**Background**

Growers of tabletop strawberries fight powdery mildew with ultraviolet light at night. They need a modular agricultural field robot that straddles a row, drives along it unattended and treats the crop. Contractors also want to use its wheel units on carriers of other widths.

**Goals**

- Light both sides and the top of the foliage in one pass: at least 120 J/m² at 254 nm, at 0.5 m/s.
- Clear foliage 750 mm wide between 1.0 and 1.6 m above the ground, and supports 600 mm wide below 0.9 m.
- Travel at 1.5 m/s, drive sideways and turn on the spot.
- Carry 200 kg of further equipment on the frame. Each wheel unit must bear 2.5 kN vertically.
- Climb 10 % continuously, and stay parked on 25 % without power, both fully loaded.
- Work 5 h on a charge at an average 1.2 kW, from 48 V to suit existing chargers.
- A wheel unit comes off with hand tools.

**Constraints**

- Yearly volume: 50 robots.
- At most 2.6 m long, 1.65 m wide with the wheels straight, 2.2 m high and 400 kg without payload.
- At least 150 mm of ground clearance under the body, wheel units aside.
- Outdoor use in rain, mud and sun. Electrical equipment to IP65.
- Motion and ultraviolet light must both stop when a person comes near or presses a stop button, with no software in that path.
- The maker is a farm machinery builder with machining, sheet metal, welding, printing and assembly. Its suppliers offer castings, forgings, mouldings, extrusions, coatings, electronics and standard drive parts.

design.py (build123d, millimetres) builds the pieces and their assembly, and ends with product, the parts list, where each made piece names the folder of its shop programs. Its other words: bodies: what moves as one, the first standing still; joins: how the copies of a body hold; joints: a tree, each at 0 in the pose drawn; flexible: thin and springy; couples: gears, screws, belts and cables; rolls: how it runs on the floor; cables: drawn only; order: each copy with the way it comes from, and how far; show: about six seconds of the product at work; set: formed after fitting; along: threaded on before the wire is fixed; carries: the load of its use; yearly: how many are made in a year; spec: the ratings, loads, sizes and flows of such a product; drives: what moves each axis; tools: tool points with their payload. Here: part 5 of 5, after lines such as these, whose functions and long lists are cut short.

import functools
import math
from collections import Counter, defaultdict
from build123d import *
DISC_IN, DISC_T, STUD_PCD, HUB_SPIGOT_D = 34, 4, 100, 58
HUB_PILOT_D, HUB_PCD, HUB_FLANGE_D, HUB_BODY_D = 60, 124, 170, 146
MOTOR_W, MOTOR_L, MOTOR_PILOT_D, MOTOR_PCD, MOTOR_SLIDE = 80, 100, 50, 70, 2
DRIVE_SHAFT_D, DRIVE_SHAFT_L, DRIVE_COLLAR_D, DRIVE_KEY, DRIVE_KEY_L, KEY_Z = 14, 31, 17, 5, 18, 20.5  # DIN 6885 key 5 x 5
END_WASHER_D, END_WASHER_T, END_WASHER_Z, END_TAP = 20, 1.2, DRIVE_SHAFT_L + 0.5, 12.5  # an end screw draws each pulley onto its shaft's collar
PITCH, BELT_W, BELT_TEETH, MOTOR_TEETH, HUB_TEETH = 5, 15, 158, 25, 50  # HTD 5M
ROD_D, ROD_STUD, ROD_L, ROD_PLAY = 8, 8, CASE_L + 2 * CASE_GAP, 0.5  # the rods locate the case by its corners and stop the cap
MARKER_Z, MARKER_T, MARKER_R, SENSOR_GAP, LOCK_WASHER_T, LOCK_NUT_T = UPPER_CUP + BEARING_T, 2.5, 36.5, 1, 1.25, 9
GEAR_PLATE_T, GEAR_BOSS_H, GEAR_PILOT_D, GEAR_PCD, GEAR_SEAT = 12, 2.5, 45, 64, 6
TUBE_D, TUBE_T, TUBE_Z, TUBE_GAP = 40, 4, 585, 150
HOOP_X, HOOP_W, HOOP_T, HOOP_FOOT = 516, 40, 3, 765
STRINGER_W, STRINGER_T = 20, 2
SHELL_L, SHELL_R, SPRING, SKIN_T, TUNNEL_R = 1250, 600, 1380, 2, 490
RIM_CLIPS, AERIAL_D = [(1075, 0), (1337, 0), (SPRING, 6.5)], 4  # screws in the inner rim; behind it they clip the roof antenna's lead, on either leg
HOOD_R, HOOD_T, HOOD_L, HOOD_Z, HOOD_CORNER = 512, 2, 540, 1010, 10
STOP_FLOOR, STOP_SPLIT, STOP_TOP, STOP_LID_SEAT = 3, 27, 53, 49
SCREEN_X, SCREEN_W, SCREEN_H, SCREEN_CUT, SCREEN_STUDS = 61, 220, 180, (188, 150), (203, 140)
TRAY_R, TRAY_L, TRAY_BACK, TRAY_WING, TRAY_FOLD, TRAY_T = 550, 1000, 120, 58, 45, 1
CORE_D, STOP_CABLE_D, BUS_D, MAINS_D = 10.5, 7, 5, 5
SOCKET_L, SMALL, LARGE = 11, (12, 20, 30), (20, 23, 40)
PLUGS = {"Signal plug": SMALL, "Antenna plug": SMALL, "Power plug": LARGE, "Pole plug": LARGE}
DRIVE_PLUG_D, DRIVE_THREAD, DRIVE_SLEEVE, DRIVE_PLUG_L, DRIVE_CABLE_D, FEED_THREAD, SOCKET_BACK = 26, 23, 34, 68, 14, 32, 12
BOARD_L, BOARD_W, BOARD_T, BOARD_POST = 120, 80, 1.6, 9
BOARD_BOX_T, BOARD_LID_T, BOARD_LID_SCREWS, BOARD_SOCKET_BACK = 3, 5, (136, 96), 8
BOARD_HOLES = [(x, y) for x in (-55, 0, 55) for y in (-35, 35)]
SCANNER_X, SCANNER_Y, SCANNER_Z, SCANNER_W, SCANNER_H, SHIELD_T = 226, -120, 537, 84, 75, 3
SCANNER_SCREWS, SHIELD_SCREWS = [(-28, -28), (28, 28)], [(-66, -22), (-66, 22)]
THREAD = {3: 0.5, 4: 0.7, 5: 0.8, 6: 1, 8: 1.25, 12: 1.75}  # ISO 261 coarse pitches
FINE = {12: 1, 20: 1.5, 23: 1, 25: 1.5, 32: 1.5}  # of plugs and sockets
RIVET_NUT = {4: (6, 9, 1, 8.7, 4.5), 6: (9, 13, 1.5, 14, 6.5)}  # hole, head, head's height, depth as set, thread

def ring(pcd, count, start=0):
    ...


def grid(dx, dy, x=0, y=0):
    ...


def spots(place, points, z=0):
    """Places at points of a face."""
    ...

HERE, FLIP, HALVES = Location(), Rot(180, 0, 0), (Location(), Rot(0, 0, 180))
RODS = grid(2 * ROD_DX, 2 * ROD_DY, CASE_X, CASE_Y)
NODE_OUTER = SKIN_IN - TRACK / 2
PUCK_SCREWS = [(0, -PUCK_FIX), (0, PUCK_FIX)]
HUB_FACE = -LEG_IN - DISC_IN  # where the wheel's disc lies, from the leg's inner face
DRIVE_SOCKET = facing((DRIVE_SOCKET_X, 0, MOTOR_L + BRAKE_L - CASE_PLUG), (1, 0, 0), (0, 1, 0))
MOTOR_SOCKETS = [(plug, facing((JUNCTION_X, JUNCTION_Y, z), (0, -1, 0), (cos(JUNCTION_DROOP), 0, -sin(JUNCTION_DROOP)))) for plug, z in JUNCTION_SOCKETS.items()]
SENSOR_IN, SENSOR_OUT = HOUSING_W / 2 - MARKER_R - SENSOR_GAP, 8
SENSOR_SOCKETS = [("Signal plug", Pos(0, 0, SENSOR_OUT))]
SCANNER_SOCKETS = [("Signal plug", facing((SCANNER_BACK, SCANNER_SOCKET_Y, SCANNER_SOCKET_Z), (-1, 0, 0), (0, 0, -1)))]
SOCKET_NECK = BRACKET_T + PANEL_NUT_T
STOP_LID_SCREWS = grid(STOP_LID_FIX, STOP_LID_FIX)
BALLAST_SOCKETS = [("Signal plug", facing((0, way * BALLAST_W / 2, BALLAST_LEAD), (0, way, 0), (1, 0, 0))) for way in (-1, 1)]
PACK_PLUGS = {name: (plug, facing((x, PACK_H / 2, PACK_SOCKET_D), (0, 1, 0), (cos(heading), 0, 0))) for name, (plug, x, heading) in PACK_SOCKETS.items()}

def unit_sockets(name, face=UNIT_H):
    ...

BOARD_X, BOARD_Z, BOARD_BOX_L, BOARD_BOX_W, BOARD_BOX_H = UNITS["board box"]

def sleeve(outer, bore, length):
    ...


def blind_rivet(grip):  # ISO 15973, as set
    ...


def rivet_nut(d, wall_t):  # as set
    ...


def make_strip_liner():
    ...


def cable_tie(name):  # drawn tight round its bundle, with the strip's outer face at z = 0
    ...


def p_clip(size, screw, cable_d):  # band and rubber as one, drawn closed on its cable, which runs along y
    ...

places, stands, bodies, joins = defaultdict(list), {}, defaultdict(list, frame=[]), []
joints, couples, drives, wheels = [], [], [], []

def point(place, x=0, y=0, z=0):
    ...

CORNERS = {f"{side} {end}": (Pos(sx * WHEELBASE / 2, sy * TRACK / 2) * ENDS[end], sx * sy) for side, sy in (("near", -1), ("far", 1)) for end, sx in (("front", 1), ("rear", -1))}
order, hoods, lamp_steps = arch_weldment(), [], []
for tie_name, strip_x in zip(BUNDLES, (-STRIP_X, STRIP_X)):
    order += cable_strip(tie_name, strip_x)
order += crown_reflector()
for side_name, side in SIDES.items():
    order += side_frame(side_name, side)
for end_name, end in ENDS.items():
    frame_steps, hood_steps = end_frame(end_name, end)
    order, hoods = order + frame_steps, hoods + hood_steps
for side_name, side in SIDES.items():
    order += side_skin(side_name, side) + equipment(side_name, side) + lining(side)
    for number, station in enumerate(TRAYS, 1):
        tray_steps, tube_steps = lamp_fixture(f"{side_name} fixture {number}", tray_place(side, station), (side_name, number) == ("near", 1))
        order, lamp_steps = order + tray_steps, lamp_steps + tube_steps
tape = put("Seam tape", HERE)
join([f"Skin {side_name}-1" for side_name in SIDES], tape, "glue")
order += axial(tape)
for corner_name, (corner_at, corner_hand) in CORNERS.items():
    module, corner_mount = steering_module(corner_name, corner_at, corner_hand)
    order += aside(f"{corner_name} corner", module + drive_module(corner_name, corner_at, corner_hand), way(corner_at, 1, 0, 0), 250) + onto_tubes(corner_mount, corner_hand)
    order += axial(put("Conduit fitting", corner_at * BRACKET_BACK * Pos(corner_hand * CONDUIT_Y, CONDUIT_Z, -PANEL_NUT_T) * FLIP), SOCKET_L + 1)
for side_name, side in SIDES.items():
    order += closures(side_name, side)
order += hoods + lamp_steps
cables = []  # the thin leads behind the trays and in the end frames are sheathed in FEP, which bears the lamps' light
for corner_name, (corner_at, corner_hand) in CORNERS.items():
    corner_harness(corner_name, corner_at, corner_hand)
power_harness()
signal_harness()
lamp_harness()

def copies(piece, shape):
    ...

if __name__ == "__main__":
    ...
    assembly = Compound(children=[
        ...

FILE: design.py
        *copies("Spacer 6x55", sleeve(12, 6.4, 55)),  # Spacer 6x55
        *copies("Rivet 4x8", blind_rivet(TRAY_T + 2)),  # Rivet 4x8
        *copies("Rivet 4x9.5", blind_rivet(2 * SKIN_T)),  # Rivet 4x9.5
        *copies("Rivet 4x11", blind_rivet(SKIN_T + HOOP_T)),  # Rivet 4x11
        *copies("Rivet nut M4", rivet_nut(4, STRINGER_T)),  # Rivet nut M4
        *copies("Rivet nut M6", rivet_nut(6, HOOP_T)),  # Rivet nut M6
        *copies("Strip liner", make_strip_liner()),  # Strip liner
        *copies("Power tie", cable_tie("Power tie")),  # Power tie
        *copies("Signal tie", cable_tie("Signal tie")),  # Signal tie
        *copies("P-clip 4", p_clip(4, 5, AERIAL_D)),  # P-clip 4
        *copies("P-clip 5", p_clip(5, 5, MAINS_D)),  # P-clip 5
        *copies("P-clip 10", p_clip(10, 6, CORE_D)),  # P-clip 10
    ])


def made(piece, material, finish, **more):
    return {"folder": piece.lower().replace(" ", "_").replace("-", "_"), "material": material, "finish": finish, **more}


def bought(name, material, finish, grams, threads=None):
    return {"bought": name, "material": material, "finish": finish, "grams": grams} | ({"threads": threads} if threads else {})


def standard(name):  # screws and nuts are A4-80; a screw without a locking nut is set with threadlocker, which is kept away from plastics
    return {"bought": name, "finish": "stainless steel"}


def thread(d, where, length, male=False, pitch=None):
    """Threads that run down from each place."""
    return [{"male": male, "d": d, "pitch": pitch or THREAD[d], "from": point(p), "to": point(p, z=-length)} for p in where]


def socket_threads(sockets):
    return [t for plug, place in sockets for t in thread(PLUGS[plug][0], [place * Pos(0, 0, SOCKET_L)], SOCKET_L, True, FINE[PLUGS[plug][0]])]


def plug_thread(d, ring_from=2):
    return thread(d, [Pos(0, 0, SOCKET_L)], SOCKET_L - ring_from, pitch=FINE[d])


def unit(name, text, material, finish, grams):
    return bought(text, material, finish, grams, socket_threads(unit_sockets(name).values()))


def rivet_nut_thread(d):
    *_, deep, threaded = RIVET_NUT[d]
    return thread(d, [Pos(0, 0, threaded - deep)], threaded)


def leg_threads(hand):
    return thread(5, [Pos(hand * x, y) * FLIP for x, y in RODS], ROD_STUD)


PLATE, SHEET, SECTION, WHITE, RED = "aluminium 6061-T6", "aluminium 5052-H32", "aluminium 6063-T6", "white paint", "#d0121e paint"
WHEEL = "wheel 16 x 6.50-8, lugged pneumatic tyre on a steel rim, 4 x 100, 280 kg"
HUB_UNIT = "planetary wheel hub gearbox 21:1, 160 N m, 5 kN radial, sealed"
DRIVE_UNIT = "brushless motor 48 V 500 W 3000 rpm with Hall sensors, 2 N m 24 V spring brake with a monitored hand release, 1024-pulse encoder and M23 socket"
STEER_UNIT = "two-stage planetary gearbox 60:1, 110 N m, with brushless motor 48 V 400 W, Hall sensors, 1024-pulse encoder and two sockets, IP65"
PULLEY = "timing pulley HTD 5M, {} teeth, 15 mm belt, bore 14, keyway, counterbored"
BEARING = "taper roller bearing 32008, 40 x 68 x 19"
STOP = "shrouded two-channel emergency stop button in a lid 68 x 68, 24 V 3 A, IP65"
SCREEN = "touch screen 8 inch, 24 V 8 W, IP65"
BUTTON = "push button 22 mm, 1 NO, 24 V 1 A, IP65"


def steered(*angles):
    return {f"{name} steering": angle for name, angle in zip(CORNERS, angles)}


product = {
    "name": "II UV-C field robot",
    "yearly": 50,
    "pieces": {
        "Leg right": made("Leg right", PLATE, WHITE, threads=leg_threads(1)),
        "Leg left": made("Leg left", PLATE, WHITE, threads=leg_threads(-1)),
        "Leg arm": made("Leg arm", PLATE, WHITE),
        "Belt cover": made("Belt cover", SHEET, WHITE),
        "Belt gasket": made("Belt gasket", "rubber EPDM", "black rubber"),
        "Motor case": made("Motor case", SECTION, WHITE),
        "Case gasket": made("Case gasket", "foam", "light grey foam"),
        "Motor cap": made("Motor cap", SHEET, WHITE),
        "Tie rod": made("Tie rod", "stainless steel 303", "stainless steel", threads=thread(5, [HERE], ROD_STUD, True)),
        "Steering shaft": made("Steering shaft", "alloy steel 42CrMo4", "zinc steel"),
        "Homing marker": made("Homing marker", "mild steel S235", "zinc steel"),
        "Steering housing": made("Steering housing", PLATE, RED),
        "Gearbox plate": made("Gearbox plate", PLATE, "aluminium"),
        "Controller plate": made("Controller plate", SHEET, "aluminium"),
        "Steering bracket": made("Steering bracket", SHEET, RED),
        "Steering cover": made("Steering cover", SHEET, WHITE),
        "Corner mount": made("Corner mount", PLATE, "aluminium"),
        "Scanner bar": made("Scanner bar", PLATE, "aluminium"),
        "Scanner seat": made("Scanner seat", "structural steel S355", "black paint"),
        "Scanner riser": made("Scanner riser", PLATE, "aluminium"),
        "Scanner shield": made("Scanner shield", SHEET, "black paint"),
        "Side tube": made("Side tube", PLATE, "aluminium"),
        "Stub tube": made("Stub tube", PLATE, "aluminium"),
        "Frame clamp outer": made("Frame clamp outer", PLATE, "aluminium"),
        "Frame clamp inner": made("Frame clamp inner", PLATE, "aluminium"),
        "Tube saddle": made("Tube saddle", PLATE, "aluminium"),
        "Hoop": made("Hoop", PLATE, "aluminium"),
        "Hoop web": made("Hoop web", PLATE, "aluminium"),
        "Stringer": made("Stringer", SECTION, "aluminium"),
        "Skin near": made("Skin near", SHEET, WHITE),
        "Skin far": made("Skin far", SHEET, WHITE),
        "End face": made("End face", SHEET, WHITE),
        "End rim outer": made("End rim outer", SHEET, WHITE),
        "End rim inner": made("End rim inner", SHEET, WHITE),
        "Inner panel": made("Inner panel", SHEET, WHITE),
        "Hood cleat": made("Hood cleat", SHEET, WHITE),
        "Service hatch": made("Service hatch", SHEET, WHITE),
        "Control plate": made("Control plate", SHEET, WHITE),
        "Battery box": made("Battery box", SHEET, WHITE),

        "Door rib": made("Door rib", SECTION, WHITE),
        "Hood": made("Hood", "PC", "clear"),
        "Roof bracket": made("Roof bracket", SHEET, RED),
        "Battery lid": made("Battery lid", "ASA", "white plastic"),
        "Hatch gasket": made("Hatch gasket", "foam", "light grey foam"),
        "Control gasket": made("Control gasket", "foam", "light grey foam"),
        "Lid gasket": made("Lid gasket", "foam", "black rubber"),
        "Pack rail right": made("Pack rail right", "acetal (POM)", "black plastic"),
        "Pack rail left": made("Pack rail left", "acetal (POM)", "black plastic"),
        "Lamp tray": made("Lamp tray", SHEET, "polished aluminium"),
        "Crown reflector": made("Crown reflector", SHEET, "polished aluminium"),
        "Equipment plate": made("Equipment plate", SHEET, "aluminium"),
        "Start-up board": made("Start-up board", "FR4", "green"),
        "Pack seat": made("Pack seat", PLATE, WHITE),
        "Tray seat": made("Tray seat", PLATE, "aluminium"),
        "Cable strip": made("Cable strip", SHEET, "aluminium"),
        "Tyre": bought(WHEEL, "rubber", "#2a2a2a rubber", 4300),
        "Rim": bought(WHEEL, "steel", RED, 2300),
        "Hub gearbox": bought(HUB_UNIT, "aluminium", "aluminium", 3900, thread(8, spots(HERE, ring(HUB_PCD, 6)), 15)),
        "Hub gearbox input": bought(HUB_UNIT, "steel", "ground steel", 200, thread(5, [Pos(0, 0, DRIVE_SHAFT_L)], END_TAP)),
        "Hub gearbox output": bought(HUB_UNIT, "steel", "zinc steel", 2200, thread(12, spots(HERE, ring(STUD_PCD, 4, 45), HUB_FACE), 22, True)),
        "Drive motor": bought(DRIVE_UNIT, "aluminium", "black paint", 1700, thread(5, spots(HERE, ring(MOTOR_PCD, 4, 45)), 10)),
        "Drive rotor": bought(DRIVE_UNIT, "steel", "ground steel", 750, thread(5, [Pos(0, 0, DRIVE_SHAFT_L)], END_TAP)),
        "Drive brake": bought(DRIVE_UNIT, "steel", "zinc steel", 680),
        "Drive encoder": bought(DRIVE_UNIT, "aluminium", "black paint", 90, thread(DRIVE_THREAD, [DRIVE_SOCKET * Pos(0, 0, SOCKET_L)], SOCKET_L, True, FINE[DRIVE_THREAD])),
        "Motor pulley": bought(PULLEY.format(MOTOR_TEETH), "aluminium", "aluminium", 60),
        "Hub pulley": bought(PULLEY.format(HUB_TEETH), "aluminium", "aluminium", 225),
        "End washer": bought("large or penny washer M5, 20 x 1.2", "zinc steel", "zinc steel", 2.8),
        "Belt": bought("timing belt round-tooth 5 mm, 15 wide, endless, 790 long, 158 teeth", "rubber", "black rubber", 40) | {"flexible": True},
        "Hub O-ring": {"bought": "ORING 160x2", "material": "rubber NBR", "finish": "black rubber"},
        "Bonded seal": bought("bonded seal M8, 8.7 x 14 x 1, nitrile, 400 bar", "zinc steel", "zinc steel", 0.5),
        "Key 5x5x18": bought("parallel key DIN 6885 A 5 x 5 x 18", "steel", "steel", 3.3),
        "Key 6x6x25": bought("parallel key DIN 6885 A 6 x 6 x 25", "steel", "steel", 7),
        "Bearing cup": bought(BEARING, "bearing steel 100Cr6", "ground steel", 89),
        "Bearing cone": bought(BEARING, "bearing steel 100Cr6", "ground steel", 181),
        "Shaft seal": bought("rotary shaft seal 50 x 68 x 8, type A, nbr", "rubber NBR", "black rubber", 18),
        "Lock washer": bought("tab washer MB8, DIN 5406", "steel", "steel", 12),
        "Lock nut": bought("slotted lock nut KM8, M40 x 1.5", "steel", "black steel", 85, thread(40, [Pos(0, 0, LOCK_NUT_T)], LOCK_NUT_T, pitch=1.5)),
        "Steering gearbox": bought(STEER_UNIT, "steel", "aluminium", 1700, thread(6, spots(FLIP, ring(GEAR_PCD, 4, 45)), 12)),
        "Steering gearbox output": bought(STEER_UNIT, "steel", "ground steel", 600),
        "Steering motor": bought(STEER_UNIT, "aluminium", "black paint", 1200, socket_threads(MOTOR_SOCKETS)),
        "Steering rotor": bought(STEER_UNIT, "steel", "ground steel", 500),
        "Steering encoder": bought(STEER_UNIT, "PA6", "black plastic", 50),
        "Motor controller": bought("two-channel brushless motor controller 48 V 2 x 40 A, CAN, with two-channel safe torque off and a brake output that is fed from outside, potted with its leads, IP67", "aluminium", "dark grey paint", 450),
        "Homing sensor": bought("inductive sensor M8 x 1, 2 mm range, 24 V, with lock nut and M12 socket, IP67", "stainless steel", "stainless steel", 20, thread(8, [HERE], SENSOR_IN, True, 1) + socket_threads(SENSOR_SOCKETS)),
        "Laser scanner": bought("2D safety laser scanner 24 V 6 W, 270 degrees, IP65", "aluminium", "black plastic", 800, thread(4, [Pos(x, y) * FLIP for x, y in SCANNER_SCREWS] + spots(HERE, SHIELD_SCREWS, SCANNER_H), 9) + socket_threads(SCANNER_SOCKETS)),
        "Drive plug": bought("keyed hybrid plug M23, 4 x 35 A and 16 signal contacts, with spiral guard, cable 14 mm, IP67", "zinc", "black plastic", 70, plug_thread(DRIVE_THREAD, 1)),
        "Drive socket": bought("keyed hybrid panel socket M23, 4 x 35 A and 16 signal contacts, for an M25 hole, IP67", "zinc", "nickel", 55,
                               thread(25, [HERE], SOCKET_NECK, True, FINE[25]) + thread(DRIVE_THREAD, [Pos(0, 0, -SOCKET_NECK)], SOCKET_L, True, FINE[DRIVE_THREAD])),
        "Feed socket": bought("keyed hybrid panel socket M32, 2 x 70 A and 20 signal contacts, IP68", "PA6", "black plastic", 50, thread(FEED_THREAD, [HERE], SOCKET_NECK + SOCKET_L, True, FINE[FEED_THREAD])),
        "Signal plug": bought("angled plug M12, coded for its socket, IP67", "PA6", "black plastic", 12, plug_thread(SMALL[0])),
        "Antenna plug": bought("angled coaxial plug with M12 ring, 50 ohm, IP67", "brass", "nickel", 20, plug_thread(SMALL[0])),
        "Power plug": bought("angled power plug M20, 70 A, coded for its socket, IP67", "PA6", "black plastic", 40, plug_thread(LARGE[0])),
        "Pole plug": bought("angled single-pole plug M20, 250 A, touch-proof, coded for its socket, IP67", "PA6", "orange plastic", 55, plug_thread(LARGE[0])),
        "Lamp plug": bought("straight plug M12, S-coded, 250 V 12 A with earth, IP67", "PA6", "black plastic", 10, plug_thread(SMALL[0])),
        "Socket cap": bought("screw cap for an M12 socket, IP67", "PA6", "black plastic", 1, plug_thread(SMALL[0])),
        "Breather plug": bought("pressure equalising plug M25 x 1.5, IP68", "stainless steel", "stainless steel", 45, thread(25, [HERE], 9, True, 1.5)),
        "Blanking plug": bought("blanking plug M32 x 1.5, IP68", "PA6", "black plastic", 12, thread(32, [HERE], 9, True, 1.5)),
        "Lock nut M16": bought("panel nut M16 x 1.5", "PA6", "black plastic", 2, thread(16, [Pos(0, 0, 5)], 5, pitch=1.5)),
        "Lock nut M22": bought("panel nut M22 x 1.5", "PA6", "black plastic", 2, thread(22, [Pos(0, 0, 5)], 5, pitch=1.5)),
        "Lock nut M25": bought("panel nut M25 x 1.5", "PA6", "black plastic", 4, thread(25, [Pos(0, 0, 5)], 5, pitch=1.5)),
        "Lock nut M32": bought("panel nut M32 x 1.5", "PA6", "black plastic", 5, thread(32, [Pos(0, 0, 5)], 5, pitch=1.5)),
        "Lock nut M40": bought("panel nut M40 x 1.5", "PA6", "black plastic", 8, thread(40, [Pos(0, 0, 5)], 5, pitch=1.5)),
        "Conduit": bought("corrugated conduit hose NW 23", "PA6", "black plastic", 22) | {"flexible": True},
        "Conduit elbow": bought("conduit elbow NW 23, M25 x 1.5, IP68", "PA6", "black plastic", 35, thread(25, [HERE], 9, True, 1.5)),
        "Conduit fitting": bought("keyed hybrid plug M32 for conduit NW 23, 2 x 70 A and 20 signal contacts, IP68", "PA6", "black plastic", 55, plug_thread(FEED_THREAD, 1)),
        "Grommet": bought("open grommet, hole 40, panel 2", "rubber EPDM", "black rubber", 5),
        "Case grommet": bought("sealing grommet, hole 34, panel 3, bore 24", "rubber EPDM", "black rubber", 4),
        "Lead grommet": bought("sealing grommet, hole 10, panel 3, cable 4", "rubber EPDM", "black rubber", 1),
        "Blind grommet": bought("blind grommet, hole 10, panel 3", "rubber EPDM", "black rubber", 1),
        "Stop grommet": bought("sealing grommet, hole 10, panel 2, cable 5", "rubber EPDM", "black rubber", 1),
        "Roof grommet": bought("sealing grommet with sleeve, hole 10, panel 2, cable 4", "rubber EPDM", "black rubber", 1),
        "Stop base": bought("surface box 68 x 68 with rear entry and brass inserts, IP65", "ABS", "light grey plastic", 50, thread(3, spots(HERE, STOP_LID_SCREWS, STOP_SPLIT), 10)),
        "Stop lid": bought(STOP, "ABS", "yellow plastic", 85),
        "Stop head": bought(STOP, "PA6", "red plastic", 14),
        "Satellite antenna": bought("GNSS antenna, 5 V 0.1 W", "ASA", "black plastic", 130, thread(4, [Pos(x, y) * FLIP for x, y in PUCK_SCREWS], 9)),
        "Radio antenna": bought("low-profile WiFi and LTE antenna", "ASA", "black plastic", 120, thread(16, [HERE], 12, True, 1.5)),
        "Charge socket": bought("charging socket 60 V 32 A with a last-make pilot pair, a two-channel plug switch and cap, IP68", "PA6", "#1568d8 plastic", 110, thread(40, [HERE], 10, True, 1.5)),
        "Main switch": bought("rotary main switch 60 V 250 A, centre fixing, enclosed, with three glands, IP65", "PA6", "dark grey plastic", 450, thread(22, [Pos(0, 0, 7)], 9, True, 1.5)),
        "Main switch plate": bought("front plate 64 x 64 for centre fixing", "PA6", "black plastic", 25, thread(22, [Pos(0, 0, 8)], 8, pitch=1.5)),
        "Main switch knob": bought("grip knob for a 6 mm square shaft", "PA6", "black plastic", 15),
        "Touch screen": bought(SCREEN, "ABS", "black plastic", 850, thread(4, spots(HERE, grid(*SCREEN_STUDS)), 10, True)),
        "Screen glass": bought(SCREEN, "glass", "#5c6b7d paint", 100),
        "Push button": bought(BUTTON, "PA6", "black plastic", 25, thread(22, [HERE], 36, True, 1.5)),
        "Push button cap": bought(BUTTON, "PC", "white plastic", 3),
        "Mode selector": bought("selector switch 16 mm, 2 positions, 24 V 1 A, IP65", "PA6", "black plastic", 15, thread(16, [HERE], 30, True, 1.5)),
        "Panel screw": bought("slotted panel screw M6 x 10 with cup washer and sealing ring", "stainless steel", "stainless steel", 20, thread(6, [HERE], 10, True)),
        "Lamp": bought("UV-C lamp tube T8 G13, 254 nm, 30 W, in a shatterproof FEP sleeve", "glass", "#bfeaff glass", 140),
        "Lamp holder": bought("sealed lamp holder G13 with spring contacts, silicone ring and cable gland, UV-C stable, IP67", "PBT-GF30", "white plastic", 35),
        "Ballast": bought("electronic ballast 230 V for 2 x 30 W tubes, potted, with through wiring, IP67", "steel", "light grey paint", 230, socket_threads(BALLAST_SOCKETS)),
        "Battery pack": bought("lithium-ion battery pack 48 V 70 Ah in an aluminium case with feet, with BMS protection, thermistor, 125 A fuse and CAN, IP67", "aluminium", "dark grey paint", 31000, socket_threads(PACK_PLUGS.values())),
        "Computer": unit("computer", "passively cooled computer 24 V 40 W with CAN, GNSS and inertial unit, IP67", "aluminium", "dark grey paint", 1500),
        "Router": unit("router", "wireless access point and switch 24 V 5 W, IP67", "aluminium", "aluminium", 250),
        "Contactor": unit("contactor", "sealed DC contactor 48 V 250 A, coil 24 V 7 W with its own suppressor, with precharge and mirror contact, IP67", "PA6", "black plastic", 650),
        "Fuse block": unit("fuse block", "fuse box 58 V, 5 ways on two buses, 250 A, with minus bar, IP67", "PA6", "black plastic", 900),
        "Lamp contactor": unit("lamp contactor", "sealed DC contactor 48 V 50 A, coil 24 V 3 W with its own suppressor, with precharge and mirror contact, IP67", "PA6", "black plastic", 350),
        "Charge contactor": unit("charge contactor", "sealed two-pole DC contactor 60 V 50 A, coil 24 V 3 W with its own suppressor, IP67", "PA6", "black plastic", 350),
        "Far fuse block": unit("far fuse block", "fuse box 58 V, 3 ways, 150 A, with minus bar, IP67", "PA6", "black plastic", 600),
        "Converter": unit("converter", "DC-DC converter 48 V to 24 V 240 W with three fused outputs, potted, IP67", "aluminium", "aluminium", 700),
        "Safety relay": unit("safety relay", "configurable safety relay 24 V, PL e, with manual reset, contactor monitoring and four two-channel outputs of 4 A, IP67", "PA6", "yellow plastic", 480),
        "Lamp inverter": unit("inverter", "isolating inverter 48 V to 230 V 800 W with insulation monitor, IP65", "aluminium", "aluminium", 3000),
        "Junction box": unit("junction box", "junction box with twelve M12 sockets, IP67", "PA6", "grey plastic", 350),
        "Board box": bought("flanged enclosure 150 x 110 x 40 with brass inserts, IP66", "PC", "light grey plastic", 190, thread(3, spots(HERE, BOARD_HOLES, BOARD_POST), 6) + thread(4, spots(HERE, grid(*BOARD_LID_SCREWS), BOARD_BOX_H), 10)),
        "Board box lid": bought("enclosure lid 150 x 110 with moulded-in seal and four M12 sockets, each of another coding, IP66", "PC", "clear", 140, socket_threads(unit_sockets("board box", BOARD_LID_T).values())),
        "Earth lug": bought("tubular cable lug for 4 mm2, M5", "copper", "tin", 2),
        "Fan": bought("guarded fan 80 x 80, 48 V 3 W, on a foot, IP68", "PA6", "black plastic", 140),
        "Cap screw M3x6": standard("ISO4762 M3x6"),
        "Cap screw M3x30": standard("ISO4762 M3x30"),
        "Cap screw M5x16": standard("ISO4762 M5x16"),
        "Cap screw M6x16": standard("ISO4762 M6x16"),
        "Cap screw M6x25": standard("ISO4762 M6x25"),
        "Cap screw M6x40": standard("ISO4762 M6x40"),
        "Cap screw M6x45": standard("ISO4762 M6x45"),
        "Cap screw M6x70": standard("ISO4762 M6x70"),
        "Cap screw M6x80": standard("ISO4762 M6x80"),
        "Cap screw M8x16": standard("ISO4762 M8x16"),
        "Cap screw M8x20": standard("ISO4762 M8x20"),
        "Cap screw M8x25": standard("ISO4762 M8x25"),
        "Cap screw M8x30": standard("ISO4762 M8x30"),
        "Cap screw M8x35": standard("ISO4762 M8x35"),
        "Cap screw M8x40": standard("ISO4762 M8x40"),
        "Cap screw M8x45": standard("ISO4762 M8x45"),
        "Cap screw M8x70": standard("ISO4762 M8x70"),
        "Button screw M4x6": standard("ISO7380 M4x6"),
        "Button screw M4x10": standard("ISO7380 M4x10"),
        "Button screw M4x12": standard("ISO7380 M4x12"),
        "Button screw M4x30": standard("ISO7380 M4x30"),
        "Button screw M5x8": standard("ISO7380 M5x8"),
        "Button screw M5x10": standard("ISO7380 M5x10"),
        "Button screw M5x12": standard("ISO7380 M5x12"),
        "Button screw M5x16": standard("ISO7380 M5x16"),
        "Button screw M6x20": standard("ISO7380 M6x20"),
        "Nut M4": standard("ISO10511 M4"),
        "Nut M5": standard("ISO7040 M5"),
        "Nut M6": standard("ISO7040 M6"),
        "Nut M8": standard("ISO7040 M8"),
        "Wheel nut": standard("ISO7040 M12"),
        "Washer M5": standard("ISO7089 M5"),
        "Washer M6": standard("ISO7089 M6"),
        "Clinch nut M4": standard("CLINCH M4"),
        "Clinch nut M5": standard("CLINCH M5"),
        "Clinch nut M6": standard("CLINCH M6"),
        "Dowel": bought("hardened parallel pin ISO 8734, 8 m6 x 24", "hardened steel, 60 HRC", "ground steel", 9.5),
        "Spring pin": bought("slotted spring pin ISO 8752 8 x 50, heavy duty, 42.76 kN", "stainless spring steel 301", "stainless steel", 11.2),
        "Seam tape": bought("self-adhesive weatherproof sealing tape 25 x 1, 1250 long", "rubber EPDM", "white rubber", 36),
        "Spacer 6x9": bought("aluminium spacer 6.4 x 10 x 9", "aluminium", "aluminium", 1),
        "Lid washer": bought("mudguard washer 6.4 x 18 x 1.6", "stainless steel", "stainless steel", 3),
        "Hood sleeve": bought("stainless spacer 5.3 x 10 x 4", "stainless steel", "stainless steel", 1.8),
        "Hood pad": bought("silicone washer 10 x 20 x 2.5, 50 Shore A", "silicone", "white rubber", 0.7),
        "Hood washer": bought("large or penny washer M5, 20 x 1.2, stainless", "stainless steel", "stainless steel", 2.8),
        "Hood screw": bought("button head screw ISO 7380 M5 x 12, A4, with a polyamide locking patch to DIN 267-28", "stainless steel", "stainless steel", 2.4, thread(5, [HERE], 12, True)),
        "Spacer 4x15": bought("aluminium round spacer M4 x 15, plain, outside 8", "aluminium", "aluminium", 1.4),
        "Spacer 6x30": bought("aluminium spacer 6.4 x 12 x 30", "aluminium", "aluminium", 7),
        "Spacer 6x55": bought("aluminium spacer 6.4 x 12 x 55", "aluminium", "aluminium", 12),
        "Rivet 4x8": bought("closed-end blind rivet 4 x 8, ISO 15973, grip 0.5 to 3.5", "aluminium", "aluminium", 0.7) | {"set": True},
        "Rivet 4x9.5": bought("closed-end blind rivet 4 x 9.5, ISO 15973, grip 3.5 to 5", "aluminium", "aluminium", 0.7) | {"set": True},
        "Rivet 4x11": bought("closed-end blind rivet 4 x 11, ISO 15973, grip 5 to 6.5", "aluminium", "aluminium", 0.8) | {"set": True},
        "Rivet nut M4": bought("blind rivet nut M4, flat head, sheet 0.5-3, steel", "zinc steel", "zinc steel", 1.4, rivet_nut_thread(4)) | {"set": True},
        "Rivet nut M6": bought("rivet nut M6, flat head, for a 3 mm wall", "zinc steel", "zinc steel", 4.3, rivet_nut_thread(6)) | {"set": True},
        "Strip liner": bought("self-adhesive cushion tape 25 x 1, 2770 long", "rubber EPDM", "black rubber", 80),
        "Power tie": bought("cable tie 4.8 x 200, UV-stabilised nylon, 220 N", "PA6", "black plastic", 1.4) | {"flexible": True},
        "Signal tie": bought("cable tie 3.6 x 140, UV-stabilised nylon, 180 N", "PA6", "black plastic", 0.7) | {"flexible": True},
        "P-clip 4": bought("cushioned steel cable clamp for 4 mm, 12 wide, for an M5 screw", "zinc steel", "zinc steel", 4.4),
        "P-clip 5": bought("cushioned steel cable clamp for 5 mm, 12 wide, for an M5 screw", "zinc steel", "zinc steel", 4.8),
        "P-clip 10": bought("cushioned steel cable clamp for 10 to 11 mm, 15 wide, for an M6 screw", "zinc steel", "zinc steel", 10.8),
    },
    "bodies": bodies,
    "joins": joins,
    "joints": joints,
    "couples": couples,
    "drives": drives,
    "rolls": {"along": [1, 0, 0], "wheels": wheels},
    "tools": [{"on": f"Frame clamp outer-{k}", "at": point(stands[f"Frame clamp outer-{k}"], 0, TUBE_Z + TUBE_GAP, NODE_OUTER), "payload_kg": 50} for k in range(1, 5)],
    # Rails; at peak 4 x (31 + 17) A for the corners, 15 A for the lamps and 5 A for the converter make 212 A, or 106 A from each pack.
    #   48 V, 250 A: two 70 Ah packs in parallel, each behind its own 125 A fuse -> 25 mm2 -> main switch (250 A) -> 50 mm2 -> first bus of the near fuse box.
    #     Their minus poles -> the fuse boxes' minus bars, which are linked by 25 mm2.
    #   48 V, always on behind the main switch: first bus -> converter (7.5 A, 1.5 mm2).
    #   48 V for charging: first bus -> 30 A -> charge contactor, in both poles -> charging socket (32 A, 2 x 4 mm2). The coil's 24 V comes from the safety relay by way of the socket's
    #     pilot pair, which the charger's plug bridges last and opens first: the poles are dead until a plug is home, and never break under load.
    #   48 V motor bus, 207 A at peak: first bus -> contactor (250 A) -> second bus -> far fuse box (111 A, behind 125 A, 25 mm2).
    #     Each corner: 48 A at peak, behind 60 A, by 2 x 10 mm2 and 70 A plugs.
    #   24 V, 7 A of 10: converter -> computer (and from it router, screen and the CAN cables), start-up board, and safety relay (and from it scanners, coils and brakes).
    #   230 V isolated, 3 A: far fuse box (25 A, 2.5 mm2) -> lamp contactor -> inverter -> ten ballasts in a chain -> two tubes each. The inverter feeds its fan.
    #   Earth: the chain's third core bonds each ballast and its tray; the inverter's earth goes to a stud of its own on the bare frame.
    # Each corner: controller channel 1 -> drive motor (31 A at peak, 3 x 4 mm2), Hall sensors, brake (0.6 A), its release switch and encoder, by the 14 mm loop;
    #   channel 2 -> steering motor (17 A, 3 x 1.5 mm2, 7 mm) and its Hall sensors and encoder (5 mm); digital input <- homing sensor (3.5 mm);
    #   CAN and 24 V <- computer (violet); safe torque off on two channels, and the brake's only supply <- safety relay (yellow). The far side goes by way of the junction box.
    # Stops, category 3: four buttons, two scanners and the charging socket's plug switch -> safety relay, each on two channels.
    #   Its four outputs feed the contactor's coil, the lamp contactor's coil, the safe torque off and the brakes, with no software between.
    #   So the motors are cut by the contactor and by safe torque off, and the lamps by both contactors in series;
    #   the contactors' mirror contacts are read back, and a welded one bars the reset. The reset button is wired to the relay alone.
    #   A plug in the charging socket counts as a pressed stop button: the brakes are on, and the reset is barred until it is out.
    #   The far side's share takes two cables. Inputs, M12 with 12 contacts of 1.5 A: two buttons in series on two channels (4), the scanner's safety outputs (2) and data pairs (4),
    #     the lamp contactor's mirror contact (2). Outputs, M12 with 8 contacts of 2 A: safe torque off (2), the coil (1) and their return (1); the brakes, 1.2 A (2); the scanner's supply (2).
    # Start, pause and lamp buttons and the selector -> start-up board, which can only ask the armed relay to close the contactors.
    # Screen, packs' CAN and antennas -> computer and router; the scanners' data pairs go on from the relay to the router.
    # Homing: the sensor tells on which side of straight ahead a leg stands, and the leg turns toward the vane's edge, which unwinds the loop.
    #   Within 30 degrees of a half turn, the side that the controller stored at switch-off decides.
    "cables": cables,
    "order": order,
    "show": [{"light": True, "seconds": 0.5}, {"move": {"roll": 1200}, "seconds": 2}, {"move": steered(90, 90, 90, 90), "seconds": 1}, {"move": steered(54, -54, -54, 54), "seconds": 1},
             {"move": steered(180, 180, 180, 180), "seconds": 1}, {"move": steered(0, 0, 0, 0), "seconds": 1.2}, {"move": {"roll": 0}, "seconds": 1.5}],
    "carries": [{"on": [f"Frame clamp outer-{k}" for k in range(1, 5)], "newtons": 2000}],
    "spec": {"grams": 315000,
             "size": [SHELL_L + 2 * HOOD_L, None, SPRING + SHELL_R], "volts": 48, "watts": 1200, "run_hours": 5,
             "ip": 65,  # legs, motor cases, plugs, lamp holders and each unit's own case; the steering covers, the vented walls and the lamp tunnel only shed rain
             "loads": [{"on": "Rim-1", "newtons": 2500, "way": [0, 0, 1]}]},
}
